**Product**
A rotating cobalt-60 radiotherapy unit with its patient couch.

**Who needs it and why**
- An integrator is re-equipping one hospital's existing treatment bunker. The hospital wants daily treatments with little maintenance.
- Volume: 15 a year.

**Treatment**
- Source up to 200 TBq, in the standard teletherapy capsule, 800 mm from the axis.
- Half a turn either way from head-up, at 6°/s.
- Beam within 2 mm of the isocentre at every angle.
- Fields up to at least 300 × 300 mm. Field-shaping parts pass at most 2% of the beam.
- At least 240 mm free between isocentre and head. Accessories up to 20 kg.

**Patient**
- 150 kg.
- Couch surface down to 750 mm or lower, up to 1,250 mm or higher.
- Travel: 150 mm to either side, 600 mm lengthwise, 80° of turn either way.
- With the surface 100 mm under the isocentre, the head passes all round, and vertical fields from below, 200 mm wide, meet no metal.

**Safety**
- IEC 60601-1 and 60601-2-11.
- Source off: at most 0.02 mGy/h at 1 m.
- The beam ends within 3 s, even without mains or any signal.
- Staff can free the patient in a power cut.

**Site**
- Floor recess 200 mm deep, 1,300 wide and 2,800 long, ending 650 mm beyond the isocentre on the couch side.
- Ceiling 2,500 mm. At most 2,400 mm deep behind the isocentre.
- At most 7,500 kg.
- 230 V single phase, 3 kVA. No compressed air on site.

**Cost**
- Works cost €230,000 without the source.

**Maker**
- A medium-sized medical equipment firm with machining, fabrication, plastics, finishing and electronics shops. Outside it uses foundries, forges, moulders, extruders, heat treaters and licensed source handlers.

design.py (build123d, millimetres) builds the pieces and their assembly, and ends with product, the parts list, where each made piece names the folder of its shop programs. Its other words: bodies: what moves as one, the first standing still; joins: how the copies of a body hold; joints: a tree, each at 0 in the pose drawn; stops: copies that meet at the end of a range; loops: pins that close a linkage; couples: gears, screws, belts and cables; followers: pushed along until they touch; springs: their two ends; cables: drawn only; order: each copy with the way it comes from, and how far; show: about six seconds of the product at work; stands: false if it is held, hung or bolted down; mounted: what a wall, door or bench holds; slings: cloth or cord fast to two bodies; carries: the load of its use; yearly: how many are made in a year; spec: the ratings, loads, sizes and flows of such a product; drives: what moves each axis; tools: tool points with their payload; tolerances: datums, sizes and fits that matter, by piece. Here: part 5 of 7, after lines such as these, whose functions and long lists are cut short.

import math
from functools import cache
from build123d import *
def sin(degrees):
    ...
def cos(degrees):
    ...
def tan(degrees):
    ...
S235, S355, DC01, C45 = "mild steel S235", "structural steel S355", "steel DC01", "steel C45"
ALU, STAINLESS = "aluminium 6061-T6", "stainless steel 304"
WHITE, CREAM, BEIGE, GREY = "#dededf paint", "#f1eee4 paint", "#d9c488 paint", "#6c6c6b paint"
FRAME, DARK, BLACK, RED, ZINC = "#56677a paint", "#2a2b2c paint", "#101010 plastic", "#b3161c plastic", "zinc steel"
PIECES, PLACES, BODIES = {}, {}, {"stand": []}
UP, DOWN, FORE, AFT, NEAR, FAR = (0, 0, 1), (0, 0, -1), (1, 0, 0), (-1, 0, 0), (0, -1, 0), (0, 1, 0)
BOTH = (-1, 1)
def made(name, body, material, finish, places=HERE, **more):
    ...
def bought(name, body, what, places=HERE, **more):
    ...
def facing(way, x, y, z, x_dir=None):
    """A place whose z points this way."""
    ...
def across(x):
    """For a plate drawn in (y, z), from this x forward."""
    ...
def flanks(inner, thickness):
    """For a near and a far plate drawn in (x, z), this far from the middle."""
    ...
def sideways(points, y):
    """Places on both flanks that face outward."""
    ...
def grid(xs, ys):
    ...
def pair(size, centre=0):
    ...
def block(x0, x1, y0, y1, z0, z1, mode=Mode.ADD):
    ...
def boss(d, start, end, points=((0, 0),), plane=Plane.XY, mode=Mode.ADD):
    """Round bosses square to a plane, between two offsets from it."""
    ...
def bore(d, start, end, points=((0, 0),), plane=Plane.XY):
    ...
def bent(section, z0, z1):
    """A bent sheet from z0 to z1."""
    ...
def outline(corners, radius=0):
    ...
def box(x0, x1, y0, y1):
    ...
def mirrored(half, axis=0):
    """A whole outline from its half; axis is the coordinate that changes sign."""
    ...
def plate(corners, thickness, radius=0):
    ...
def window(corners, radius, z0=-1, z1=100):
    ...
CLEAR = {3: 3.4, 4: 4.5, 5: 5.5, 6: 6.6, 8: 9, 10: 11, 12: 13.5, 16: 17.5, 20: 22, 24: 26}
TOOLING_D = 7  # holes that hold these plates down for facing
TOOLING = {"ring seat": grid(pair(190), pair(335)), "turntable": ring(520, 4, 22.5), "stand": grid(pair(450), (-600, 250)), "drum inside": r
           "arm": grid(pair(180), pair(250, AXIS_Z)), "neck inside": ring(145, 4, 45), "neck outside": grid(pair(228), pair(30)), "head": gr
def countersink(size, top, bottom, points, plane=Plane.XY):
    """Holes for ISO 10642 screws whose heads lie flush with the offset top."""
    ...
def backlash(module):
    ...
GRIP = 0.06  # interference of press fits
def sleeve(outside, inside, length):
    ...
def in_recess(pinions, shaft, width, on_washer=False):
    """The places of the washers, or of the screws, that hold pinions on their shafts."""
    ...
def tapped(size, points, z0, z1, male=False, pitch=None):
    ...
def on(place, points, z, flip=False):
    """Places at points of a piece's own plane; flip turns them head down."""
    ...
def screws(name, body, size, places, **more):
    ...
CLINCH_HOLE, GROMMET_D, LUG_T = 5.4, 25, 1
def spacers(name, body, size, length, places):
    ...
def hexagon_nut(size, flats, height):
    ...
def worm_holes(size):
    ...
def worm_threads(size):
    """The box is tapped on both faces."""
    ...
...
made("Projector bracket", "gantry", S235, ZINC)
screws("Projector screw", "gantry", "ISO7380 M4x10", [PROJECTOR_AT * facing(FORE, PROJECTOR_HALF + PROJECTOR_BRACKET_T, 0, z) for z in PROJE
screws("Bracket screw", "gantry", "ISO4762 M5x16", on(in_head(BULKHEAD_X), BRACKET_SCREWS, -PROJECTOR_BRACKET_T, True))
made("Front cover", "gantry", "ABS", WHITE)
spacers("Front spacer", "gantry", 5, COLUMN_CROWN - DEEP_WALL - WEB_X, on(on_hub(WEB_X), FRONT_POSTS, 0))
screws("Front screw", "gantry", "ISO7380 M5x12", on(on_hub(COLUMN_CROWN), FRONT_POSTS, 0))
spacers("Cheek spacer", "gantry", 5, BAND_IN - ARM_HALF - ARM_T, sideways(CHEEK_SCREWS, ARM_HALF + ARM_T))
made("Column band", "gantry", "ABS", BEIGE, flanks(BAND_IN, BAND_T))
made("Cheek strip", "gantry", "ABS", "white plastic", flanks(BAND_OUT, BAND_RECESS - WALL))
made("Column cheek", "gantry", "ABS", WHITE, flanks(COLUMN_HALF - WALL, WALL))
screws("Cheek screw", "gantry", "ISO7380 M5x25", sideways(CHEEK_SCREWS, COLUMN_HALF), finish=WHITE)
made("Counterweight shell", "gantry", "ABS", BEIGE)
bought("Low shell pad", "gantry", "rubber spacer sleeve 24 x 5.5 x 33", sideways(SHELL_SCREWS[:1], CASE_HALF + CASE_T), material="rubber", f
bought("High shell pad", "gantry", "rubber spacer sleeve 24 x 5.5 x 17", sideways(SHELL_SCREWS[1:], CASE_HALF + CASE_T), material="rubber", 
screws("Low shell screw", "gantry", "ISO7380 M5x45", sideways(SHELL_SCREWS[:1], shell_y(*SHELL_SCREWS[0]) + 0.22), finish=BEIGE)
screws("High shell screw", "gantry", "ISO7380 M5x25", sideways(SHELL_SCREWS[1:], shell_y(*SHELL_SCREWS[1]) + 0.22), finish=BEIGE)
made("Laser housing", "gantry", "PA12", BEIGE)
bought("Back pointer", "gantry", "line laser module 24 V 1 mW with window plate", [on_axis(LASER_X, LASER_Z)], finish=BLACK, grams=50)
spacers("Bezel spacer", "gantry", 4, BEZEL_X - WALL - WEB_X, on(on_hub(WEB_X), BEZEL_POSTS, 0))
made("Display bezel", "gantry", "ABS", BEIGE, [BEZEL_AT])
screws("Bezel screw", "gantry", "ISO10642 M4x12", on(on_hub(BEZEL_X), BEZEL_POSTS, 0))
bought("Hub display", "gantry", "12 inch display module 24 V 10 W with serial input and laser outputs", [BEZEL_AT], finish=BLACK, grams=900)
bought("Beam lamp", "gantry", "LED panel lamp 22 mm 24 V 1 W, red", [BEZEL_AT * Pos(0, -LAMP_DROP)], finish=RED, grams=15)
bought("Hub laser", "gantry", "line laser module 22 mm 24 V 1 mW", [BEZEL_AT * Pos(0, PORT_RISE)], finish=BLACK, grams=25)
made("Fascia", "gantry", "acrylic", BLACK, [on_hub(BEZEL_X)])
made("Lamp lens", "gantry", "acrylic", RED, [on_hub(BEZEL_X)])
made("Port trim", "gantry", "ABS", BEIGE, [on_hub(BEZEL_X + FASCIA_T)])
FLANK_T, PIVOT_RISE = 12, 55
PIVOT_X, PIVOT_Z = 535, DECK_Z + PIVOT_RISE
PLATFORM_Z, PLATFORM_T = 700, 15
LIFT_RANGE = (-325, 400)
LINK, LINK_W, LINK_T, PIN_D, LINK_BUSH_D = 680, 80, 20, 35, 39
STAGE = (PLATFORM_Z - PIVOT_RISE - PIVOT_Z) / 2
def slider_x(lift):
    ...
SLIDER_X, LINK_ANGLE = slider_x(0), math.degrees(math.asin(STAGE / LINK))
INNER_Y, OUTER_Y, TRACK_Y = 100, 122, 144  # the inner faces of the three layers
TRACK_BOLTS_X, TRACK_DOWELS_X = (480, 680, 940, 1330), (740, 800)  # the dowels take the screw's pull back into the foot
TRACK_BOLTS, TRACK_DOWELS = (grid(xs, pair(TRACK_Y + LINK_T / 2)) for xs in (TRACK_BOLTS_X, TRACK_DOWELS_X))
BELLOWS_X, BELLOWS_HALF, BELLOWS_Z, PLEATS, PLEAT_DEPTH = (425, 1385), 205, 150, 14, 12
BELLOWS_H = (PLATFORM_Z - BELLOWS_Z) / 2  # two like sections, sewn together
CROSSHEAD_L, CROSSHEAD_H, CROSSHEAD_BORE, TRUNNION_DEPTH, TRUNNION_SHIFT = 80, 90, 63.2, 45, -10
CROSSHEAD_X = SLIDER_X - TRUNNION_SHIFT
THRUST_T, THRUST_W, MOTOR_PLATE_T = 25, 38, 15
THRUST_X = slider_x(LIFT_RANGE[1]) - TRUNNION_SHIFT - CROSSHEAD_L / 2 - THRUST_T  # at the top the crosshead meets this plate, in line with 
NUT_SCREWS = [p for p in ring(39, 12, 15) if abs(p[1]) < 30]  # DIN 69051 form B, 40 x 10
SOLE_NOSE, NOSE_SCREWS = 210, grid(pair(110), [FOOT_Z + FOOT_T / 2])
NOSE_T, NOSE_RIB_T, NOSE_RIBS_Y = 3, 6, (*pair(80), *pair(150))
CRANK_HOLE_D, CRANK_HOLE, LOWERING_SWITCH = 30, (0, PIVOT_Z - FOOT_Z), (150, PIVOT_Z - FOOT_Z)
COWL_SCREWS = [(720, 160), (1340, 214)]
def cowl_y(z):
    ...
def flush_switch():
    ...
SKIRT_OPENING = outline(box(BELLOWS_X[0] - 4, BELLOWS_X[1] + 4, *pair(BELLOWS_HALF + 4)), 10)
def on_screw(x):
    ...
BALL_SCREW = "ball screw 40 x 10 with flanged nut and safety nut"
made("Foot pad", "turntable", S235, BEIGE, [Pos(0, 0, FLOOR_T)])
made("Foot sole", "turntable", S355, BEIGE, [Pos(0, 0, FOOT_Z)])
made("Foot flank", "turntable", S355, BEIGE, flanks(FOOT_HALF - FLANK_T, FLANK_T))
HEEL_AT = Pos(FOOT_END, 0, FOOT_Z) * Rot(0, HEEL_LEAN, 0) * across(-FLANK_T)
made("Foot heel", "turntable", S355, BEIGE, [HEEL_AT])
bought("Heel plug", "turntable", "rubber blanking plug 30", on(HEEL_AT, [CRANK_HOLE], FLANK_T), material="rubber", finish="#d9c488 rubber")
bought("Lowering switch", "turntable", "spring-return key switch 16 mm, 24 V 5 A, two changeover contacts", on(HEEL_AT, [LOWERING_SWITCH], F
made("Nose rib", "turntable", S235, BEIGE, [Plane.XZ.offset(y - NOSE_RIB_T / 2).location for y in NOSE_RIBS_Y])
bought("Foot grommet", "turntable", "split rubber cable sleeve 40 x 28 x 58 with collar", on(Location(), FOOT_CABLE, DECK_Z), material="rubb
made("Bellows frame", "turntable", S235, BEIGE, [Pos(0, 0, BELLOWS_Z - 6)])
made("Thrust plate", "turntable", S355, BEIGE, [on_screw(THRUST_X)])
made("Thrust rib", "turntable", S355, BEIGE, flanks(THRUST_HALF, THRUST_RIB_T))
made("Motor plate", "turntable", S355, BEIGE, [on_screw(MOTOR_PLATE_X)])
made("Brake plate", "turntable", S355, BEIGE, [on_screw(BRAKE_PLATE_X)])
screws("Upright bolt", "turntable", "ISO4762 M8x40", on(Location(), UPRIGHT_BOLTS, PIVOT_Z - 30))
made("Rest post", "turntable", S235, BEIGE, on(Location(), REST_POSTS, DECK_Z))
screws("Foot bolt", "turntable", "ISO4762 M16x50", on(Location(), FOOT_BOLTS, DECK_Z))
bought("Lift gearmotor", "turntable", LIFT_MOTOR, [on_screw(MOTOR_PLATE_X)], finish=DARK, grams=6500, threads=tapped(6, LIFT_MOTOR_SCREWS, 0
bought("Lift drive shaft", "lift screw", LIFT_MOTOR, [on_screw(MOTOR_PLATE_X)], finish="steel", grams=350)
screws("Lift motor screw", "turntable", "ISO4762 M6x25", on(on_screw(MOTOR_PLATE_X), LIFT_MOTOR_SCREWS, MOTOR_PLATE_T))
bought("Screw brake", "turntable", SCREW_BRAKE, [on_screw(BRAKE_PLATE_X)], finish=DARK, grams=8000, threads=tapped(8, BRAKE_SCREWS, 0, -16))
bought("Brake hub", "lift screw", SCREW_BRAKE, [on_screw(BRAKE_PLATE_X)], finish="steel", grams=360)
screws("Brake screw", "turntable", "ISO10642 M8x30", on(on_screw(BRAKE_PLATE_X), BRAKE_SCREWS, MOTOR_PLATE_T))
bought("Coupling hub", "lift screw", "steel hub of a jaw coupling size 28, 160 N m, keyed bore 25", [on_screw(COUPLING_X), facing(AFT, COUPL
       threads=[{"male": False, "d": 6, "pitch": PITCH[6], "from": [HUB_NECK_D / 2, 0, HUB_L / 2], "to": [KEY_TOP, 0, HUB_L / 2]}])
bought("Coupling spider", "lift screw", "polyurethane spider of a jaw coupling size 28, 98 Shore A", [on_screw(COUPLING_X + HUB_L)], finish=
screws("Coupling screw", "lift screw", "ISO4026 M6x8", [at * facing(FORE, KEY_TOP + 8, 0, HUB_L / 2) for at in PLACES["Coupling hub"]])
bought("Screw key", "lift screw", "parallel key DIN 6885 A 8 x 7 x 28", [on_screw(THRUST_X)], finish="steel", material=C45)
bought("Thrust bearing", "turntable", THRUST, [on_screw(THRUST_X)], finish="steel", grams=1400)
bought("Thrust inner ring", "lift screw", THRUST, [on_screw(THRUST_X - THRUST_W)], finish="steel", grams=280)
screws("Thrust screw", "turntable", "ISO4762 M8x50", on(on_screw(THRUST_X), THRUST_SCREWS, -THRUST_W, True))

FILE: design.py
bought("Lock nut", "lift screw", "precision lock nut M30x1.5 with locking pegs", [on_screw(THRUST_X - THRUST_W - 20)], finish="blackened steel", grams=125, threads=tapped(30, [(0, 0)], 0, 20, pitch=1.5))
bought("Ball screw", "lift screw", BALL_SCREW, [on_screw(THRUST_X)], finish="steel", grams=3700, threads=tapped(30, [(0, 0)], -60, -35, True, 1.5))
bought("Ball nut", "crosshead", BALL_SCREW, [on_screw(CROSSHEAD_X + CROSSHEAD_L / 2)], finish="steel", grams=1500)
made("Crosshead", "crosshead", C45, "blackened steel", [on_screw(CROSSHEAD_X)])
screws("Ball nut screw", "crosshead", "ISO4762 M8x30", on(on_screw(CROSSHEAD_X + CROSSHEAD_L / 2), NUT_SCREWS, 14))
made("Foot cowl", "turntable", "ABS", BEIGE)
made("Nose deck", "turntable", DC01, WHITE, [Plane.XZ.location])
screws("Nose screw", "turntable", "ISO7380 M5x12", on(across(SOLE_NOSE - NOSE_T), NOSE_SCREWS, 0, True), finish=WHITE)
bought("Cowl pad", "turntable", "rubber spacer sleeve 16 x 5.5 x 24", sideways(COWL_SCREWS, FOOT_HALF), material="rubber", finish="black rubber")
screws("Cowl screw", "turntable", "ISO7380 M5x40", [p for x, z in COWL_SCREWS for p in sideways([(x, z)], cowl_y(z) + 0.1)], finish=BEIGE)
bought("Bellows", ["turntable", "platform"], "pleated bellows section of coated fabric 960 x 410, 100 to 480 long", [Pos(0, 0, BELLOWS_Z + k * BELLOWS_H) for k in range(2)], material="fabric", finish="#c9c9cc fabric", grams=1250)

# ---------------------------------------------------------------- Double scissor
SHOE_L, SHOE_H, SHOE_R = 70, 50, 7
PIN_R, END_PLAY = PIN_D / 2 - 0.03, 0.1
TRACK_H, TRACK_FOOT, SLOT_R, SHAFT_D = 100, 30, 5.5, 45
LAYER, SLEEVE_BORE = OUTER_Y - INNER_Y, PIN_D + 0.2
CLIP_D, CLIP_T, CLIP_GROOVE, PIN_END = 33, 1.5, 1.6, 6  # DIN 471, 35
SHORT_SEAT, LONG_SEAT, SHOULDER_Y = OUTER_Y + LINK_T + END_PLAY, TRACK_Y + LINK_T + END_PLAY, INNER_Y - END_PLAY
MID_X, MID_Z, TOP_Z = (PIVOT_X + SLIDER_X) / 2, PIVOT_Z + STAGE, PIVOT_Z + 2 * STAGE
# body: its lower pin, its direction and its layer; cross pins, reamed in place, fix each pair of links to the shaft at its upper end
LINKS = {"link A": (PIVOT_X, PIVOT_Z, LINK_ANGLE, OUTER_Y), "link B": (SLIDER_X, PIVOT_Z, 180 - LINK_ANGLE, INNER_Y), "link C": (PIVOT_X, MID_Z, LINK_ANGLE, OUTER_Y), "link D": (SLIDER_X, MID_Z, 180 - LINK_ANGLE, INNER_Y)}
CROSS_PIN = (10, 70)
# Braces make the inner links into frames, against the roll of a patient who lies to one side; all eight links are drilled alike, and the dowels are reamed through link and brace once these are screwed together.
BRACE_W, BRACE_T, BRACE_SCREWS, BRACE_DOWELS = 120, 50, grid(pair(18), [0]), grid(pair(46), [0])
BRACE_STATIONS = (LINK / 4, 3 * LINK / 4)
BRACES = [("link B", BRACE_STATIONS[1]), *(("link D", station) for station in BRACE_STATIONS)]


def make_scissor_link():
    with BuildPart() as link:
        with BuildSketch():
            SlotCenterPoint((LINK / 2, 0), (0, 0), LINK_W)
        extrude(amount=LINK_T)
        bore(LINK_BUSH_D, 0, LINK_T, [(0, 0), (LINK / 2, 0)])
        bore(PIN_D, 0, LINK_T, [(LINK, 0)])
        bore(CROSS_PIN[0], *pair(LINK_W), [(LINK, LINK_T / 2)], Plane.XZ)
        for station in BRACE_STATIONS:
            countersink(12, LINK_T, 0, shifted(BRACE_SCREWS, station, 0))
            bore(10, 0, LINK_T, shifted(BRACE_DOWELS, station, 0))
    return link.part


def make_link_brace():
    with BuildPart() as brace:
        block(*pair(BRACE_W / 2), *pair(BRACE_T / 2), *pair(INNER_Y))
        for start in (-INNER_Y, INNER_Y - 24):
            bore(12, start, start + 24, BRACE_SCREWS)
            bore(10, start, start + 24, BRACE_DOWELS)
    return brace.part


def make_link_bush():
    """Its bore closes by the grip as it is pressed in, and then leaves the journal 0.08 of play."""
    return sleeve(LINK_BUSH_D + GRIP, PIN_D + 0.02 + GRIP, LINK_T)


def make_shim_ring():
    return sleeve(SHAFT_D, SLEEVE_BORE, LAYER - LINK_T - 0.05)


def make_distance_sleeve():
    return sleeve(SHAFT_D, SLEEVE_BORE, LINK_T)


def pin_end(seat):
    """A journal's end with its circlip groove and lead-in, as (radius, length) pairs."""
    r = PIN_R
    return [(r, seat), (CLIP_D / 2, seat), (CLIP_D / 2, seat + CLIP_GROOVE), (r, seat + CLIP_GROOVE), (r, seat + PIN_END - 1), (r - 0.4, seat + PIN_END), (0, seat + PIN_END)]


def shaft_profile(seat):
    return mirrored([(SHAFT_D / 2, SHOULDER_Y), (PIN_R, SHOULDER_Y), *pin_end(seat)], 1)


TRUNNION_START = INNER_Y + 1 - TRUNNION_DEPTH
SHRUNK_R = (PIN_D + GRIP) / 2  # shrunk into the crosshead
TRUNNION = [(0, TRUNNION_START), (PIN_D / 2 - 0.5, TRUNNION_START), (SHRUNK_R, TRUNNION_START + 1), (SHRUNK_R, INNER_Y - 3), (PIN_R, INNER_Y - 1), *pin_end(LONG_SEAT)]


def pin(profile):
    with BuildPart() as part:
        turned(profile)
    return part.part


def make_long_shaft():
    return pin(shaft_profile(LONG_SEAT))


def make_short_shaft():
    return pin(shaft_profile(SHORT_SEAT))


def pinned_shaft(seat, layer):
    with BuildPart() as shaft:
        turned(shaft_profile(seat))
        bore(CROSS_PIN[0], *pair(PIN_D), grid([0], pair(layer + LINK_T / 2)), Plane.XZ)
    return shaft.part


def make_inner_top_shaft():
    return pinned_shaft(LONG_SEAT, INNER_Y)


def make_outer_top_shaft():
    return pinned_shaft(LONG_SEAT, OUTER_Y)


def make_inner_middle_shaft():
    return pinned_shaft(SHORT_SEAT, INNER_Y)


def make_outer_middle_shaft():
    return pinned_shaft(SHORT_SEAT, OUTER_Y)


def make_trunnion():
    return pin(TRUNNION)


def make_circlip():
    return split_ring(PIN_D + 7, CLIP_D, CLIP_T)


TRACK_SLOT = box(slider_x(LIFT_RANGE[1]) - SHOE_L / 2 - 3, slider_x(LIFT_RANGE[0]) + SHOE_L / 2 + 3, *pair(SHOE_H / 2 + 0.1, PIVOT_RISE))


def track(hole):
    """Holds the fixed pivot, and guides a shoe in its slot."""
    with BuildPart() as cheek:
        plate([(460, 0), (1350, 0), (1350, TRACK_FOOT), (1300, TRACK_FOOT), (1275, TRACK_H), (967, TRACK_H), (954, TRACK_FOOT), (620, TRACK_FOOT), (565, 96), (502, 96), (494, TRACK_FOOT), (460, TRACK_FOOT)], LINK_T, 6)
        window(TRACK_SLOT, SLOT_R)
        bore(LINK_BUSH_D, 0, LINK_T, [(PIVOT_X, PIVOT_RISE)])
        bore(hole, -TRACK_FOOT, 0, grid(TRACK_BOLTS_X, [LINK_T / 2]), Plane.XZ)
    return cheek.part


def make_lower_track():
    with BuildPart() as cheek:
        add(track(CLEAR[10]))
        bore(12, -TRACK_FOOT, 0, grid(TRACK_DOWELS_X, [LINK_T / 2]), Plane.XZ)
    return cheek.part


def make_upper_track():
    return track(10)


def make_upper_shoe():
    with BuildPart() as shoe:
        plate(box(*pair(SHOE_L / 2), *pair(SHOE_H / 2)), LINK_T, SHOE_R)
        bore(PIN_D, 0, LINK_T)
    return shoe.part


def make_lower_shoe():
    with BuildPart() as shoe:
        add(make_upper_shoe())
        bore(8, 0, SHOE_L, [(0, LINK_T / 2)], Plane.YZ)
    return shoe.part


def crosswise(x, z):
    return facing(NEAR, x, 0, z)


LINK_PLANES = {link: crosswise(x, z) * Rot(0, 0, angle) for link, (x, z, angle, _) in LINKS.items()}
LINKS_AT = [LINK_PLANES[link] * Rot(flip, 0, 0) * Pos(0, 0, y) for link, (*_, y) in LINKS.items() for flip in (0, 180)]
BRACES_AT = [LINK_PLANES[link] * Pos(station, 0) for link, station in BRACES]
BRACE_ENDS_AT = [at * Rot(flip, 0, 0) * Pos(0, 0, INNER_Y) for at in BRACES_AT for flip in (0, 180)]
PINNED_SHAFTS = {"Inner top shaft": "link D", "Outer top shaft": "link C", "Inner middle shaft": "link B", "Outer middle shaft": "link A"}
LOWER_TRACKS_AT = [at * Pos(0, DECK_Z) for at in flanks(TRACK_Y, LINK_T)]
UPPER_TRACKS_AT = [at * Pos(0, PLATFORM_Z, LINK_T) * Rot(180, 0, 0) for at in flanks(TRACK_Y, LINK_T)]
CENTRES = [(MID_X, PIVOT_Z + STAGE / 2), (MID_X, MID_Z + STAGE / 2)]
SHOES = ["near shoe", "far shoe"]
# body, pin, seat; the shafts run through from side to side, so that no bush is cocked
CLIPS = [("turntable", (PIVOT_X, PIVOT_Z), LONG_SEAT), ("link D", (PIVOT_X, TOP_Z), LONG_SEAT), ("link C", (SLIDER_X, TOP_Z), LONG_SEAT), ("crosshead", (SLIDER_X, PIVOT_Z), LONG_SEAT),
         ("link B", (PIVOT_X, MID_Z), SHORT_SEAT), ("link A", (SLIDER_X, MID_Z), SHORT_SEAT), ("link A", CENTRES[0], SHORT_SEAT), ("link C", CENTRES[1], SHORT_SEAT)]
made("Scissor link", list(LINKS), S355, FRAME, LINKS_AT)
bought("Link bush", [link for link in LINKS for _ in BOTH] + ["turntable", "platform"], "PTFE-lined wrapped plain bush 35 x 39 x 20, H8 once pressed in",
       [at * Pos(x, 0) for at in LINKS_AT for x in (0, LINK / 2)] + [at * Pos(PIVOT_X, PIVOT_RISE) for at in LOWER_TRACKS_AT + UPPER_TRACKS_AT], finish="bronze", material="phosphor bronze")
made("Lower track", "turntable", S355, FRAME, LOWER_TRACKS_AT)
made("Upper track", "platform", S355, FRAME, UPPER_TRACKS_AT)
made("Long shaft", "turntable", "alloy steel 42CrMo4", "blackened steel", [crosswise(PIVOT_X, PIVOT_Z)])
made("Short shaft", ["link A", "link C"], "alloy steel 42CrMo4", "blackened steel", [crosswise(*at) for at in CENTRES])
for shaft, link in PINNED_SHAFTS.items():
    made(shaft, link, "alloy steel 42CrMo4", "blackened steel", [LINK_PLANES[link] * Pos(LINK, 0)])
bought("Link pin", list(LINKS), "ISO2338 {}x{}".format(*CROSS_PIN), [at * facing(FAR, LINK, -CROSS_PIN[1] / 2, LINK_T / 2) for at in LINKS_AT])
made("Link brace", [link for link, _ in BRACES], S235, FRAME, BRACES_AT)
screws("Brace screw", [link for link, _ in BRACES], "ISO10642 M12x40", [p for at in BRACE_ENDS_AT for p in on(at, BRACE_SCREWS, LINK_T)])
bought("Brace dowel", [link for link, _ in BRACES], "ISO2338 10x40", [p for at in BRACE_ENDS_AT for p in on(at, BRACE_DOWELS, -21)])
made("Trunnion", "crosshead", "alloy steel 42CrMo4", "steel", sideways([(SLIDER_X, PIVOT_Z)], 0))
made("Distance sleeve", [body for body, *_ in CLIPS[:4]], "acetal (POM)", "white plastic", [p for (_, at, _), y in zip(CLIPS, (INNER_Y, OUTER_Y) * 2) for p in sideways([at], y)])
SHIMS = [(body, at, y + LINK_T) for pins, y in ((CLIPS, INNER_Y), (CLIPS[:4], OUTER_Y)) for body, at, _ in pins]  # picked to suit the plates' thickness
bought("Shim ring", [body for body, *_ in SHIMS], "shim ring DIN 988 35 x 45 x 2", [p for _, at, y in SHIMS for p in sideways([at], y + 0.025)], finish="steel", material="spring steel")
made("Lower shoe", "crosshead", "phosphor bronze", "bronze", sideways([(SLIDER_X, PIVOT_Z)], TRACK_Y))
made("Upper shoe", SHOES, "phosphor bronze", "bronze", sideways([(SLIDER_X, TOP_Z)], TRACK_Y))
screws("Link screw", "crosshead", "ISO4026 M8x16", [at * facing(FORE, PIN_R + 16, 0, LINK_T / 2) for at in PLACES["Lower shoe"]])
bought("Circlip", [body for body, *_ in CLIPS], "circlip DIN 471 35 x 1.5", [p for _, at, seat in CLIPS for p in sideways([at], seat + 0.05)], finish="blackened steel", material="spring steel", flexible=True)
screws("Lower track bolt", "turntable", "ISO4762 M10x45", on(Location(), TRACK_BOLTS, DECK_Z + TRACK_FOOT))
bought("Track dowel", "turntable", "ISO2338 12x45", on(Location(), TRACK_DOWELS, FOOT_Z + 2))

# ---------------------------------------------------------------- Platform, carriage and their slides
LATERAL, LENGTHWISE = 200, (-250, 450)
# The six cross rails lie in grooves that are milled in one set-up. Their blocks are screwed to the risers while they ride on the rails,
# and the risers, faced as a pair, are bolted last to milled seats on the platform: so the guides line themselves up.
PLATFORM_TOP, RISER_H, RISER_SEAT, RAIL_GROOVE = PLATFORM_Z + PLATFORM_T, 53, 1, 2
RISER_Z, RISER_WIDTH, RISER_BOLTS, RISER_COUNTERBORE = PLATFORM_TOP - RISER_SEAT, 80, grid(pair(85), pair(28)), (10, 13)
GUIDE_H, GUIDE_BLOCK, GUIDE_RAIL = 33, (82, 48, 26), (23, 18)  # size 25, low profile: block length, width, height; rail width, height
CROSS_H, CROSS_BLOCK, CROSS_RAIL = 34, (86, 44, 29), (20, 21)  # size 20 on rollers: the six blocks bear 2760 N m of roll, and a patient on the edge makes 810
GUIDE_HOLES, CROSS_HOLES = grid(pair(17.5), pair(17.5)), grid(pair(18), pair(16))
RISERS_X, RISER_HALF, RISER_RAILS = (590, 1270), 95, (-50, 0, 50)
PLATFORM_BOLTS = [p for x in RISERS_X for p in shifted(RISER_BOLTS, x, 0)]
RISER_HOLES = [(x + v, u) for x in RISER_RAILS for u, v in CROSS_HOLES]
CROSS_RAILS_X, CROSS_RAIL_HOLES = [centre + x for centre in RISERS_X for x in RISER_RAILS], (-210, -120, -30, 30, 120, 210)
FLOOR_Z, CARRIAGE_T, CARRIAGE_WEB_T = RISER_Z + RISER_H + CROSS_H - RAIL_GROOVE, 12, 15
CARRIAGE_DECK = CARRIAGE_TOP - WALL
LONG_RAIL_X, LONG_RAIL_Y = (355, 1435), 150
LONG_RAIL_HOLES = [x - 480 for x in range(0, 961, 120)]
LONG_RAIL_MID = sum(LONG_RAIL_X) / 2
LONG_BLOCKS = grid((LONG_RAIL_X[0] + LENGTHWISE[1] + GUIDE_BLOCK[0] / 2, LONG_RAIL_X[1] + LENGTHWISE[0] - GUIDE_BLOCK[0] / 2), pair(LONG_RAIL_Y))
RACK_H, RACK_W, RACK_PITCH = 20, 18, math.pi * FINE_MODULE
PINION_R = FINE_MODULE * FINE_PINION / 2
CROSS_DRIVE_X, LONG_DRIVE = 960, (995, 80)
SLIDE_DRIVE = {**SMALL_DRIVE, "clutch": 50}
RISER_SEATS, RISER_SEAT_R = [box(*pair(RISER_HALF + 3, x), *pair(RISER_WIDTH / 2 + 3)) for x in RISERS_X], 6.5
FLOOR_HALF, RAIL_GROOVE_W = 241, CROSS_RAIL[0] + 0.04
CROSS_RACK, LONG_RACK = (36, (-180, 0, 180)), (59, (-330, -110, 110, 330))  # teeth each side of the middle, screws
RACK_SCREW_Y, MEMBER_H = 10, 40
WEB_FLOOR_X, WEB_DECK_X = (615, 860, 1060, 1295), (915, 995, 1075)
STOP_X, STOP_H, BUFFER_D, BUFFER_Y = 1100, 80, 16, 132
COVER_SCREWS = grid((830, 1208), pair(193))
SKIRT_BLOCKS = grid((760, 1160), pair(188))
COUCH_BOARD_XY = (520, 0)
PLATFORM_CABLE, CARRIAGE_CABLES = [(706, -22)], [(725, 60), (725, 25)]
LID_POSTS, LID_FEET = grid((1090, 1370), pair(188)), grid([437], pair(150))


def make_platform():
    with BuildPart() as deck:
        plate(box(*BELLOWS_X, *pair(BELLOWS_HALF)), PLATFORM_T, 10)
        countersink(10, PLATFORM_T, 0, TRACK_BOLTS)
        for seat in RISER_SEATS:
            window(seat, RISER_SEAT_R, PLATFORM_T - RISER_SEAT)
        bore(8, 0, PLATFORM_T, PLATFORM_BOLTS)
        bore(TOOLING_D, 0, PLATFORM_T, TOOLING["platform"])
        bore(SLIDE_DRIVE["clutch"] + 2, 0, PLATFORM_T, [(CROSS_DRIVE_X, 0)])
        bore(CLEAR[5], 0, PLATFORM_T, shifted(worm_holes(SMALL_DRIVE), CROSS_DRIVE_X, 0))
        bore(5, 0, PLATFORM_T, SKIRT_BLOCKS)
        bore(4, 0, PLATFORM_T, LID_POSTS)
        bore(CLEAR[12], 0, PLATFORM_T, [(STOP_X, 0)])
        bore(GROMMET_D, 0, PLATFORM_T, PLATFORM_CABLE)
    return deck.part


def make_stop_block():
    with BuildPart() as stop:
        block(*pair(BLOCK / 2), *pair(BLOCK / 2), 0, STOP_H)
        bore(12, 0, 23)
    return stop.part


def make_riser():
    with BuildPart() as riser:
        block(*pair(RISER_HALF), *pair(RISER_WIDTH / 2), 0, RISER_H)
        bore(CLEAR[5], 0, RISER_H, RISER_HOLES)
        bore(RISER_COUNTERBORE[0], 0, RISER_COUNTERBORE[1], RISER_HOLES)
        bore(CLEAR[8], 0, RISER_H, RISER_BOLTS)
    return riser.part


def guide_block(overall, size, rail, screw, holes):
    length, width, height = size
    with BuildPart() as runner:
        block(*pair(length / 2 - 11), *pair(width / 2), 0, height)
        block(*pair(length / 2), *pair(width / 2 - 1), 1, height)  # end caps with wipers
        for z0, z1, waist in ((overall - rail[1] - 0.05, 21.05, 0), (21, 26, 2), (26, overall, 0)):
            block(*pair(length / 2), *pair(rail[0] / 2 + 0.05 - waist), z0, z1, Mode.SUBTRACT)
        bore(screw, 0, 2 * screw + 1, holes)
    return runner.part


def guide_rail(length, overall=GUIDE_H, size=GUIDE_RAIL):
    block(*pair(length / 2), *pair(size[0] / 2), overall - size[1], overall)
    for side in BOTH:
        block(*pair(length / 2), *pair(2, side * size[0] / 2), 21, 27, Mode.SUBTRACT)


def make_cross_block():
    return guide_block(CROSS_H, CROSS_BLOCK, CROSS_RAIL, 5, CROSS_HOLES)


def make_long_block():
    return guide_block(GUIDE_H, GUIDE_BLOCK, GUIDE_RAIL, 6, GUIDE_HOLES)


def make_cross_rail():
    with BuildPart() as rail:
        guide_rail(2 * LATERAL + CROSS_BLOCK[0], CROSS_H, CROSS_RAIL)
        bore(6, 0, CROSS_H, grid(CROSS_RAIL_HOLES, [0]))
        bore(9.5, 0, CROSS_H - 9, grid(CROSS_RAIL_HOLES, [0]))
    return rail.part


def make_long_rail():
    with BuildPart() as rail:
        guide_rail(LONG_RAIL_X[1] - LONG_RAIL_X[0])
        bore(6, GUIDE_H - 12, GUIDE_H, grid(LONG_RAIL_HOLES, [0]))
    return rail.part


def rack(teeth, holes):
    """Its pitch line is the x axis, and its teeth point to -y."""
    gap = lambda y: RACK_PITCH / 4 + backlash(FINE_MODULE) / 2 - y * tan(20)
    with BuildPart() as bar:
        with BuildSketch():
            add(outline(box(*pair((teeth + 0.5) * RACK_PITCH), -FINE_MODULE, RACK_H - FINE_MODULE)))
            with GridLocations(RACK_PITCH, 0, 2 * teeth + 1, 1):
                Polygon(*mirrored([(gap(y), y) for y in (-FINE_MODULE, 1.25 * FINE_MODULE)]), align=None, mode=Mode.SUBTRACT)
        extrude(amount=RACK_W)
        bore(5, 0, RACK_W, grid(holes, [RACK_SCREW_Y]))
    return bar.part


def make_cross_rack():
    return rack(*CROSS_RACK)


def make_long_rack():
    return rack(*LONG_RACK)


def make_cross_gearmotor():
    return worm_case(SLIDE_DRIVE)


def make_long_gearmotor():
    return worm_case(SLIDE_DRIVE)


CROSS_SEAT, LONG_PINION_SEAT = 8, CARRIAGE_T + 13


def make_cross_drive_shaft():
    return drive_shaft(SMALL_DRIVE, CROSS_SEAT, SMALL_FACE)


def make_long_drive_shaft():
    return drive_shaft(SMALL_DRIVE, LONG_PINION_SEAT, SMALL_FACE)


def make_buffer():
    with BuildPart() as buffer:
        boss(BUFFER_D, 0, 16)
        boss(6, -10, 0)
    return buffer.part


CROSS_STOPS = grid([STOP_X], pair(LATERAL + BLOCK / 2 + 4))
LONG_BUFFERS_X = (LONG_RAIL_X[0] - BUFFER_D / 2, LONG_RAIL_X[1] + BUFFER_D / 2)


def make_carriage_floor():
    with BuildPart() as floor:
        plate(box(450, 1375, *pair(FLOOR_HALF)), CARRIAGE_T, 10)
        bore(15, 0, CARRIAGE_T, PLATFORM_BOLTS)  # the risers' bolts go in through these
        for x in CROSS_RAILS_X:
            block(*pair(RAIL_GROOVE_W / 2, x), *pair(FLOOR_HALF), 0, RAIL_GROOVE, Mode.SUBTRACT)
        bore(5, 0, CARRIAGE_T, grid(CROSS_RAILS_X, CROSS_RAIL_HOLES))
        bore(8, 0, CARRIAGE_T, CROSS_STOPS)
        bore(CLEAR[5], 0, CARRIAGE_T, grid([CROSS_DRIVE_X + PINION_R + RACK_SCREW_Y], CROSS_RACK[1]))
        countersink(8, 0, CARRIAGE_T, grid(WEB_FLOOR_X, pair(LONG_RAIL_Y)))
        bore(3, 0, CARRIAGE_T, shifted(board_holes(AXIS_BOARD), *COUCH_BOARD_XY))
        bore(GROMMET_D, 0, CARRIAGE_T, CARRIAGE_CABLES)
    return floor.part


def make_carriage_web():
    low, high = FLOOR_Z + CARRIAGE_T, CARRIAGE_DECK - CARRIAGE_T
    with BuildPart() as web:
        plate([(540, low), (1340, low), (1340, low + 35), (1220, high), (770, high), (540, low + 30)], CARRIAGE_WEB_T)
        bore(8, -low - 22, -low, grid(WEB_FLOOR_X, [CARRIAGE_WEB_T / 2]), Plane.XZ)
        bore(8, -high, 22 - high, grid(WEB_DECK_X, [CARRIAGE_WEB_T / 2]), Plane.XZ)
    return web.part


def make_carriage_deck():
    with BuildPart() as deck:
        plate(box(770, 1220, *pair(205)), CARRIAGE_T, 10)
        bore(CLEAR[6], 0, CARRIAGE_T, [p for at in LONG_BLOCKS for p in shifted(GUIDE_HOLES, *at)])
        bore(CLEAR[8], 0, CARRIAGE_T, grid(WEB_DECK_X, pair(LONG_RAIL_Y)))
        bore(22, 0, CARRIAGE_T, [LONG_DRIVE])
        bore(CLEAR[5], 0, CARRIAGE_T, shifted(worm_holes(SMALL_DRIVE), *LONG_DRIVE))
        bore(5, 0, CARRIAGE_T, COVER_SCREWS)
    return deck.part


SKIRT_ARC, SKIRT_SLOTS, SKIRT_SLOT_W = (400, 1050), [grid(pair(7, 399), [710]), grid(pair(11, 1400), [756])], 12
LID_T, LID_X, LID_HALF, LID_Z = 2, (378, 1427), 241, SKIRT_TOP - 3
LID_SLOPE = 2 * math.degrees(math.atan2(SKIRT_TOP - SKIRT_FRONT, SKIRT_ARC[1] - SKIRT_ARC[0]))
LID_SWEEP = (SKIRT_ARC[1] - SKIRT_ARC[0]) / sin(LID_SLOPE)
LID_KNEE = SKIRT_ARC[1] - LID_SWEEP * tan(LID_SLOPE / 2)
LID_SECTION = [(LID_X[0], LID_Z - (LID_KNEE - LID_X[0]) * tan(LID_SLOPE)), (LID_KNEE, LID_Z), (LID_X[1], LID_Z)], LID_T, round(LID_SWEEP)


def under_skirt_top(lift):
    """What lies under the joint between the skirt and the carriage, seen from the side."""
    with BuildSketch(mode=Mode.PRIVATE) as side:
        with BuildLine():
            edge = TangentArc((SKIRT_ARC[1], SKIRT_TOP + lift), (SKIRT_ARC[0], SKIRT_FRONT + lift), tangent=(-1, 0))
            Polyline(edge @ 1, (250, SKIRT_FRONT + lift), (250, 500), (1550, 500), (1550, SKIRT_TOP + lift), edge @ 0)
        make_face()
    return side.sketch


def make_lift_skirt():
    with BuildPart() as skirt:
        hollow(skirt_form)
        add(slab(under_skirt_top(0), 400), mode=Mode.INTERSECT)
        extrude(SKIRT_OPENING, 800, mode=Mode.SUBTRACT)
        with BuildSketch(Plane.XZ):
            for start, end in SKIRT_SLOTS:
                with Locations((Vector(start) + Vector(end)) / 2):
                    SlotCenterToCenter(math.dist(start, end), SKIRT_SLOT_W)
        extrude(amount=400, both=True, mode=Mode.SUBTRACT)
    return skirt.part


def make_skirt_lid():
    """Keeps fingers out of the skirt when the carriage stands aside"""
    with BuildPart() as lid:
        bent(LID_SECTION, *pair(LID_HALF))
        add(slab(outline(box(LID_X[0] + 1, LID_X[1], *pair(LID_HALF)), 12), 1000), mode=Mode.INTERSECT)
        add(slab(outline(box(RISERS_X[0] - RISER_HALF - 6, RISERS_X[1] + RISER_HALF + 6, *pair(48)), 6), 1000), mode=Mode.SUBTRACT)
        bore(CLEAR[4], -1000, 0, LID_POSTS, Plane.XZ)
    return lid.part


def make_lid_foot():
    with BuildPart() as foot:
        boss(20, 0, 15)
    return foot.part


SKIRT_REACH = SKIRT_HALF - WALL - (SKIRT_TOP - PLATFORM_TOP - 10) * tan(TRAY_DRAFT) - SKIRT_BLOCKS[1][1]


def make_skirt_block():
    with BuildPart() as lug:
        block(-12, 80, *pair(BLOCK / 2), 0, 20)
        split(bisect_by=Plane((SKIRT_REACH, 0, 10), z_dir=(1, 0, -tan(TRAY_DRAFT))), keep=Keep.BOTTOM)
        bore(CLEAR[5], 0, 20)
    return lug.part


def carriage_lean(z):
    return (z - 690) * tan(TRAY_DRAFT)


def on_carriage(way, along, z):
    """A place on the carriage cover's drafted wall."""
    lean = carriage_lean(z)
    at = ({FORE: CARRIAGE_X1, AFT: CARRIAGE_X0}[way] - way[0] * lean, along, z) if way[0] else (along, way[1] * (CARRIAGE_HALF - lean), z)
    return facing(tuple(Vector(way) * cos(TRAY_DRAFT) + Vector(UP) * sin(TRAY_DRAFT)), *at)


STOP_BUTTONS_AT = [on_carriage(way, x, 848) * Rot(0, 0, turn) for way in (NEAR, FAR) for x, turn in ((CARRIAGE_X0 + 42, 180), (CARRIAGE_X1 - 42, 0))]
READOUTS_AT, KEYPAD_AT = [on_carriage(way, 591, 837) for way in (NEAR, FAR)], on_carriage(FORE, 0, 838)
FLOAT_BUTTON_AT = on_carriage(FORE, 150, 838)  # frees both slides
SAFETY_EDGE_AT, SAFETY_EDGE_LEAD = on_carriage(AFT, 0, CARRIAGE_TOP - 17), (0, 10)
CARRIAGE_WINDOW = outline(box(795, 1195, *pair(180)), 10)
SEAM_LINE_X, SEAM_LINE_Z, SEAM_LINE_W, SEAM_LINE_DEPTH = (CARRIAGE_X0 + 30, CARRIAGE_X1 - 30), 903, 3, 0.8
SEAM_LINE_Y = round(CARRIAGE_HALF - carriage_lean(SEAM_LINE_Z) - SEAM_LINE_DEPTH, 1)


def make_carriage_cover():
    with BuildPart() as cover:
        hollow(carriage_form)
        add(slab(under_skirt_top(SKIRT_GAP), 400), mode=Mode.SUBTRACT)
        extrude(CARRIAGE_WINDOW, 1000, mode=Mode.SUBTRACT)
        bore(CLEAR[5], CARRIAGE_DECK, CARRIAGE_TOP, COVER_SCREWS)
        for at in STOP_BUTTONS_AT + [FLOAT_BUTTON_AT]:
            bore(16.5, -6, 2, plane=Plane(at))
        for at in READOUTS_AT + [KEYPAD_AT]:
            bore(22, -6, 2, plane=Plane(at))
        bore(10, -6, 2, [SAFETY_EDGE_LEAD], Plane(SAFETY_EDGE_AT))
        for side in BOTH:
            with BuildSketch(Plane.XZ.offset(side * SEAM_LINE_Y)):
                SlotCenterPoint((sum(SEAM_LINE_X) / 2, SEAM_LINE_Z), (SEAM_LINE_X[1], SEAM_LINE_Z), SEAM_LINE_W)
            extrude(amount=side * WALL, mode=Mode.SUBTRACT)
    return cover.part


def make_stop_button():
    with BuildPart() as button:
        plate(box(-10, 38, *pair(13)), 16, 4)
        fillet(button.edges().group_by(Axis.Z)[-1], 3)
        boss(16, -30, 0)
    return button.part


def make_float_button():
    return flush_switch()


def make_button_nut():
    return hexagon_nut(16, 20, 5)


def make_safety_edge():
    """A finger that the top's root bar draws toward the cover presses this first, and opens the stop loop"""
    with BuildPart() as edge:
        block(*pair(222), *pair(20), 0, 12)
        fillet(edge.edges().filter_by(Axis.X).group_by(Axis.Z)[-1], 8)
        boss(9.6, -10, 0, [SAFETY_EDGE_LEAD])
    return edge.part


def make_couch_readout():
    with BuildPart() as readout:
        plate(box(*pair(175), *pair(27)), 4, 3)
        boss(21.6, -16, 0)
    return readout.part


def make_keypad():
    with BuildPart() as keypad:
        plate(box(*pair(120), *pair(44)), 3, 8)
        boss(18, 3, 5, grid(range(-90, 91, 36), pair(19)))
        boss(21.6, -16, 0)
    return keypad.part


def make_axis_board():
    return board(AXIS_BOARD)


CROSS_GUIDE, LONG_GUIDE = "linear roller guide size 20, rail 486 long with wiped block, pitching moment 460 N m", "linear guide size 25, tapped rail 1080 long with wiped blocks"
CROSS_MOTOR = "worm geared motor 24 V 30 W 3000 rpm, 150:1, with brake, spring-engaged release clutch 24 V 8 W, encoder and multiturn absolute output encoder, short shaft"
LONG_MOTOR = "worm geared motor 24 V 30 W 3000 rpm, 150:1, with brake, spring-engaged release clutch 24 V 8 W, encoder and multiturn absolute output encoder, long shaft"
CROSS_GUIDES_AT = [Pos(x, 0, RISER_Z + RISER_H) * Rot(0, 0, 90) for x in CROSS_RAILS_X]
LONG_RAILS_AT = [Pos(LONG_RAIL_MID, y, CARRIAGE_DECK) for y in pair(LONG_RAIL_Y)]
CROSS_MOTOR_AT = Pos(CROSS_DRIVE_X, 0, PLATFORM_TOP + SMALL_DRIVE["depth"]) * Rot(0, 0, 90)
LONG_MOTOR_AT = Pos(*LONG_DRIVE, CARRIAGE_DECK - CARRIAGE_T) * Rot(0, 0, -90)
CROSS_RACK_AT = Pos(CROSS_DRIVE_X + PINION_R, 0, FLOOR_Z - RACK_W) * Rot(0, 0, -90)
LONG_RACK_X = LONG_DRIVE[0] - 16 * RACK_PITCH
LONG_RACK_AT = Pos(LONG_RACK_X, LONG_DRIVE[1] + PINION_R, CARRIAGE_DECK + GUIDE_H - RACK_W)
SMALL_PINIONS = ["collimator pinion", "cross pinion", "long pinion"]
BOARD_BODIES = ["gantry", "collimator", "collimator", "carriage"]
BOARDS_AT = [facing(FORE, ARM_X, 0, HEAD_BOARD_Z), *(turn * facing(FORE, END_X + END_T, 0, UPPER_Z) for turn in QUARTERS[2:]), Pos(*COUCH_BOARD_XY, FLOOR_Z + CARRIAGE_T)]
BOARD_POSTS = [p for at in BOARDS_AT for p in on(at, board_holes(AXIS_BOARD), 0)] + on(INTERLOCK_AT, board_holes(INTERLOCK_BOARD), 0)
made("Platform", "platform", S235, FRAME, [Pos(0, 0, PLATFORM_Z)])
screws("Platform screw", "platform", "ISO10642 M10x35", on(Location(), TRACK_BOLTS, PLATFORM_TOP))
made("Riser", "platform", ALU, "aluminium", [Pos(x, 0, RISER_Z) for x in RISERS_X])
screws("Riser bolt", "platform", "ISO4762 M8x65", on(Location(), PLATFORM_BOLTS, RISER_Z + RISER_H))
bought("Cross block", "platform", CROSS_GUIDE, CROSS_GUIDES_AT, finish="steel", grams=400, threads=tapped(5, CROSS_HOLES, 0, 11))
bought("Cross rail", "carriage", CROSS_GUIDE, CROSS_GUIDES_AT, finish="steel", grams=1340)
screws("Cross block screw", "platform", "ISO4762 M5x50", [p for at in CROSS_GUIDES_AT for p in on(at, CROSS_HOLES, RISER_COUNTERBORE[1] - RISER_H, True)])
screws("Cross rail screw", "carriage", "ISO4762 M5x20", [p for at in CROSS_GUIDES_AT for p in on(at, grid(CROSS_RAIL_HOLES, [0]), CROSS_H - 9, True)])
bought("Cross gearmotor", "platform", CROSS_MOTOR, [CROSS_MOTOR_AT], finish=DARK, grams=1700, threads=worm_threads(SMALL_DRIVE))
bought("Cross drive shaft", "cross pinion", CROSS_MOTOR, [CROSS_MOTOR_AT], finish="steel", grams=150, threads=end_thread(SMALL_DRIVE, CROSS_SEAT, SMALL_FACE))
screws("Cross motor screw", "platform", "ISO4762 M5x25", on(CROSS_MOTOR_AT, worm_holes(SMALL_DRIVE), -SMALL_DRIVE["depth"] - PLATFORM_T, True))
made("Stop block", "platform", C45, "blackened steel", [Pos(STOP_X, 0, PLATFORM_TOP)])
screws("Stop block screw", "platform", "ISO4762 M12x35", on(Location(), [(STOP_X, 0)], PLATFORM_Z, True))
screws("Cross stop screw", "carriage", "ISO4762 M8x25", on(Location(), CROSS_STOPS, FLOOR_Z + CARRIAGE_T))
made("Lift skirt", "platform", "ABS", BEIGE)
made("Skirt block", "platform", "ABS", "white plastic", [Pos(x, y, PLATFORM_TOP) * Rot(0, 0, math.copysign(90, y)) for x, y in SKIRT_BLOCKS])
screws("Skirt screw", "platform", "ISO7380 M5x30", on(Location(), SKIRT_BLOCKS, PLATFORM_TOP + 20))
spacers("Lid spacer", "platform", 4, LID_Z - LID_T / 2 - PLATFORM_TOP, on(Location(), LID_POSTS, PLATFORM_TOP))
bought("Lid foot", "platform", "self-adhesive rubber buffer 20 x 15", on(Location(), LID_FEET, PLATFORM_TOP), material="rubber", finish="black rubber")
made("Skirt lid", "platform", DC01, BEIGE, [Plane.XZ.location])
screws("Skirt lid screw", "platform", "ISO7380 M4x8", on(Location(), LID_POSTS, LID_Z + LID_T / 2))
GROMMETS_AT = WINDING_HOLES + on(Location(), PLATFORM_CABLE, PLATFORM_TOP) + on(Location(), CARRIAGE_CABLES, FLOOR_Z + CARRIAGE_T)
bought("Grommet", ["gantry"] * 3 + ["platform", "carriage", "carriage"], "split strain-relief grommet 25 for cables of 7 to 12", GROMMETS_AT, material="rubber", finish="black rubber")
made("Carriage floor", "carriage", ALU, "aluminium", [Pos(0, 0, FLOOR_Z)])
made("Carriage web", "carriage", ALU, "aluminium", flanks(LONG_RAIL_Y - CARRIAGE_WEB_T / 2, CARRIAGE_WEB_T))
made("Carriage deck", "carriage", ALU, "aluminium", [Pos(0, 0, CARRIAGE_DECK - CARRIAGE_T)])
screws("Web screw", "carriage", "ISO10642 M8x30", on(Location(), grid(WEB_FLOOR_X, pair(LONG_RAIL_Y)), FLOOR_Z, True))
screws("Deck screw", "carriage", "ISO4762 M8x30", on(Location(), grid(WEB_DECK_X, pair(LONG_RAIL_Y)), CARRIAGE_DECK))
made("Cross rack", "carriage", C45, "blackened steel", [CROSS_RACK_AT])
screws("Cross rack screw", "carriage", "ISO4762 M5x25", on(CROSS_RACK_AT, grid(CROSS_RACK[1], [RACK_SCREW_Y]), RACK_W + CARRIAGE_T))
bought("Long block", "carriage", LONG_GUIDE, on(Location(), LONG_BLOCKS, CARRIAGE_DECK), finish="steel", grams=410, threads=tapped(6, GUIDE_HOLES, 0, 12))
bought("Long rail", "top", LONG_GUIDE, LONG_RAILS_AT, finish="steel", grams=2880, threads=tapped(6, grid(LONG_RAIL_HOLES, [0]), GUIDE_H, GUIDE_H - 12))

screws("Long block screw", "carriage", "ISO4762 M6x20", [p for x, y in LONG_BLOCKS for p in on(Pos(x, y), GUIDE_HOLES, CARRIAGE_DECK - CARRIAGE_T, True)])
screws("Long rail screw", "top", "ISO10642 M6x50", [p for at in LONG_RAILS_AT for p in on(at, grid(LONG_RAIL_HOLES, [0]), GUIDE_H + MEMBER_H)])
bought("Long gearmotor", "carriage", LONG_MOTOR, [LONG_MOTOR_AT], finish=DARK, grams=1700, threads=worm_threads(SMALL_DRIVE))
bought("Long drive shaft", "long pinion", LONG_MOTOR, [LONG_MOTOR_AT], finish="steel", grams=180, threads=end_thread(SMALL_DRIVE, LONG_PINION_SEAT, SMALL_FACE))
screws("Long motor screw", "carriage", "ISO4762 M5x20", on(LONG_MOTOR_AT, worm_holes(SMALL_DRIVE), CARRIAGE_T))
made("Small pinion", SMALL_PINIONS, C45, "blackened steel", [COLLIMATOR_SHAFT_AT * Pos(0, 0, COLLIMATOR_SEAT), CROSS_MOTOR_AT * Pos(0, 0, CROSS_SEAT), LONG_MOTOR_AT * Pos(0, 0, LONG_PINION_SEAT)])

bought("Small end washer", SMALL_PINIONS, "large washer ISO 7093, 6", in_recess(PLACES["Small pinion"], SMALL_DRIVE["shaft"], SMALL_FACE), finish=ZINC, material=S235)
screws("Small end screw", SMALL_PINIONS, "ISO7380 M6x12", in_recess(PLACES["Small pinion"], SMALL_DRIVE["shaft"], SMALL_FACE, True))
made("Long rack", "top", C45, "blackened steel", [LONG_RACK_AT])
screws("Long rack screw", "top", "ISO10642 M5x50", on(LONG_RACK_AT, grid(LONG_RACK[1], [RACK_SCREW_Y]), RACK_W + MEMBER_H))
bought("Buffer", "top", "hard polyurethane stop buffer 16 x 16 with M6 stud", on(Location(), grid(LONG_BUFFERS_X, pair(BUFFER_Y)), CARRIAGE_DECK + GUIDE_H, True), finish=BLACK, grams=8, threads=tapped(6, [(0, 0)], 0, -10, True))
made("Carriage cover", "carriage", "ABS", WHITE)
screws("Carriage cover screw", "carriage", "ISO7380 M5x16", on(Location(), COVER_SCREWS, CARRIAGE_TOP), finish=WHITE)
bought("Stop button", "carriage", "latching emergency stop button 16 mm, 24 V 3 A, two break contacts", STOP_BUTTONS_AT, finish=RED, grams=25, threads=tapped(16, [(0, 0)], 0, -16, True, 1))
bought("Float button", "carriage", "flush momentary push button 16 mm, 24 V 3 A", [FLOAT_BUTTON_AT], finish="#c4c6c9 plastic", grams=15, threads=tapped(16, [(0, 0)], 0, -20, True, 1))
bought("Button nut", ["carriage"] * 5 + ["turntable"], "panel nut M16x1", [at * Pos(0, 0, -WALL) * Rot(180, 0, 0) for at in STOP_BUTTONS_AT + [FLOAT_BUTTON_AT]] + on(HEEL_AT, [LOWERING_SWITCH], 0, True),
       finish=BLACK, grams=2, threads=tapped(16, [(0, 0)], 0, 5, pitch=1))
bought("Couch readout", "carriage", "self-adhesive LED readout strip 350 x 54, 24 V 2 W", READOUTS_AT, finish=BLACK, grams=120)
bought("Keypad", "carriage", "self-adhesive keypad 24 V, twelve keys on an RS-485 node, with a wired enable key", [KEYPAD_AT], finish="#c4c6c9 plastic", grams=90)
bought("Safety edge", "carriage", "self-adhesive switching edge 444 x 40, 24 V, two break contacts", [SAFETY_EDGE_AT], finish="#dededf rubber", grams=150)
made("Axis board", BOARD_BODIES, "FR4", "green plastic", [at * Pos(0, 0, BOARD_LIFT) for at in BOARDS_AT])
spacers("Board spacer", BOARD_BODIES + ["stand"], 3, BOARD_LIFT, BOARD_POSTS)
screws("Board screw", BOARD_BODIES + ["stand"], "ISO4762 M3x6", [at * Pos(0, 0, BOARD_LIFT + BOARD_T) for at in BOARD_POSTS])

# ---------------------------------------------------------------- Couch top
FRAME_Z, MEMBER_Y, TOP_PANEL_T, TOP_HALF = CARRIAGE_DECK + GUIDE_H, (100, 170), 8, 214
PANEL_Z = FRAME_Z + MEMBER_H
COUCH_Z = PANEL_Z + TOP_PANEL_T
HEAD_END, HEAD_BAR, ROOT_BAR, END_BAR, FOOT_TIP = -692, (-486, -436), (288, 338), (1452, 1482), 1772
BEAM_Y, BEAM_H, HEAD_BAR_H = (120, 135), 70, 90
WINDOW_X, SPINE = (HEAD_BAR[1], ROOT_BAR[0]), 8
WINDOW_MID = sum(WINDOW_X) / 2
PANE = ((WINDOW_X[1] - WINDOW_X[0]) / 2 - 12, BEAM_Y[0] - SPINE)
PANES = grid(pair(PANE[0] / 2 + 12, WINDOW_MID), pair(PANE[1] / 2 + SPINE))
TRIM_SECTION = [(170, 0), (222, 0), (222, -12), (230, -12), (237, -4), (237, 26), (232, 40), (222, 47), (215, 47), (215, 40), (170, 40)]  # y, height over the frame's underside
TRIM_HOLLOW = [(173, 3), (234, 3), (234, 25), (229, 37), (173, 37)]
BRACKET_T, PANEL_SCREWS = 8, grid((420, 895, 1370), pair(112))
CROSS_BAR, CROSS_BARS_X, CROSS_BAR_SCREWS_Y = 25, (HEAD_BAR[0] - 120, HEAD_BAR[0] - 25, END_BAR[1] + 170), (-160, 0, 160)
# One unbroken sheet bears the patient, with 15 MPa under a knee; panes and cross only face it. The window is free of metal over 212:
# a field from below that is wider than 245, or oblique, crosses the beams, and the treatment plan must allow for them.
LEDGE_W, WINDOW_T, PANE_T = 14, 10, 1
PANE_Z = COUCH_Z - PANE_T
WINDOW_SCREWS = grid((WINDOW_X[0] + LEDGE_W / 2, WINDOW_X[1] - LEDGE_W / 2), [0]) + grid([WINDOW_MID], pair(BEAM_Y[0] - LEDGE_W / 2))


def top_member(side):
    with BuildPart() as member:
        block(ROOT_BAR[1], END_BAR[0], *sorted(side * y for y in MEMBER_Y), 0, MEMBER_H)
        countersink(6, MEMBER_H, 0, grid([LONG_RAIL_MID + x for x in LONG_RAIL_HOLES], [side * LONG_RAIL_Y]))
        bore(6, 0, 14, grid(LONG_BUFFERS_X, [side * BUFFER_Y]))
        bore(5, MEMBER_H - 15, MEMBER_H, [p for p in PANEL_SCREWS if p[1] * side > 0])
        if side > 0:
            countersink(5, MEMBER_H, 0, grid([LONG_RACK_X + x for x in LONG_RACK[1]], [LONG_DRIVE[1] + PINION_R + RACK_SCREW_Y]))
    return member.part


def make_near_member():
    return top_member(-1)


def make_far_member():
    return top_member(1)


def bar(xs, ys, height):
    with BuildPart() as stock:
        block(*xs, *ys, -height, 0)
    return stock.part


def make_root_bar():
    return bar(ROOT_BAR, pair(TOP_HALF + 6), BEAM_H)


def make_head_bar():
    return bar(HEAD_BAR, pair(TOP_HALF), HEAD_BAR_H)


def make_end_bar():
    return bar(END_BAR, pair(TOP_HALF + 6), 50)


def make_window_beam():
    return bar(WINDOW_X, pair((BEAM_Y[1] - BEAM_Y[0]) / 2), BEAM_H)


def make_window_ledge():
    with BuildPart() as ledge:
        plate(box(*WINDOW_X, *pair(BEAM_Y[0])), TOP_PANEL_T)
        window(box(WINDOW_X[0] + LEDGE_W, WINDOW_X[1] - LEDGE_W, *pair(BEAM_Y[0] - LEDGE_W)), 10)
        bore(4, 0, TOP_PANEL_T, WINDOW_SCREWS)
    return ledge.part


def make_window_sheet():
    with BuildPart() as sheet:
        plate(box(WINDOW_X[0] + 0.3, WINDOW_X[1] - 0.3, *pair(BEAM_Y[0] - 0.3)), WINDOW_T)
        countersink(4, WINDOW_T, 0, WINDOW_SCREWS)
    return sheet.part


def make_window_cross():
    with BuildPart() as cross:
        plate(box(WINDOW_X[0] + 0.3, WINDOW_X[1] - 0.3, *pair(SPINE)), PANE_T)
        plate(box(*pair(12, WINDOW_MID), *pair(BEAM_Y[0] - 0.3)), PANE_T)
        bore(9.2, 0, PANE_T, WINDOW_SCREWS)  # the window comes out by these
    return cross.part


def panel(xs, ys, rounded=None):
    with BuildPart() as sheet:
        block(*xs, *ys, 0, TOP_PANEL_T)
        if rounded is not None:
            fillet(sheet.edges().filter_by(Axis.Z).group_by(Axis.X)[rounded], 25)
            countersink(5, TOP_PANEL_T, 0, grid([x for x in CROSS_BARS_X if xs[0] < x < xs[1]], CROSS_BAR_SCREWS_Y))
    return sheet.part


def make_window_pane():
    with BuildPart() as pane:
        block(*pair(PANE[0] / 2 - 0.5), *pair(PANE[1] / 2 - 0.5), 0, PANE_T)
    return pane.part


def make_cross_bar():
    """Bears the head or the foot panel between its brackets"""
    with BuildPart() as bearer:
        add(bar(pair(CROSS_BAR / 2), pair(TOP_HALF - 14), CROSS_BAR))
        bore(5, -14, 0, grid([0], CROSS_BAR_SCREWS_Y))
    return bearer.part


def make_main_panel():
    with BuildPart() as sheet:
        add(panel((ROOT_BAR[1] + 0.5, END_BAR[1] - 16), pair(TOP_HALF)))
        countersink(5, TOP_PANEL_T, 0, PANEL_SCREWS)  # it comes off to reach the rails and the rack
    return sheet.part


def make_head_panel():
    return panel((HEAD_END, HEAD_BAR[0] - 0.5), pair(TOP_HALF), 0)


def make_foot_panel():
    return panel((END_BAR[1] - 11, FOOT_TIP), pair(TOP_HALF), -1)


def bracket(length):
    with BuildPart() as wedge:
        plate([(0, 0), (length, 0), (length, -6), (0.6 * length, -38), (0, -48)], BRACKET_T)
    return wedge.part


def make_head_bracket():
    return bracket(HEAD_BAR[0] - HEAD_END - 14)


def make_foot_bracket():
    return bracket(FOOT_TIP - END_BAR[1] - 14)


def make_side_trim():
    with BuildPart() as trim:
        with BuildSketch(Plane.YZ):
            add(outline(TRIM_SECTION))
            add(outline(TRIM_HOLLOW), mode=Mode.SUBTRACT)
        extrude(amount=(END_BAR[0] - ROOT_BAR[1]) / 2 - 0.5, both=True)
    return trim.part


PANEL_BLACK = "#2b2c27 plastic"
made("Near member", "top", ALU, WHITE, [Pos(0, 0, FRAME_Z)])
made("Far member", "top", ALU, WHITE, [Pos(0, 0, FRAME_Z)])
made("Root bar", "top", ALU, WHITE, [Pos(0, 0, COUCH_Z)])
made("End bar", "top", ALU, WHITE, [Pos(0, 0, PANEL_Z)])
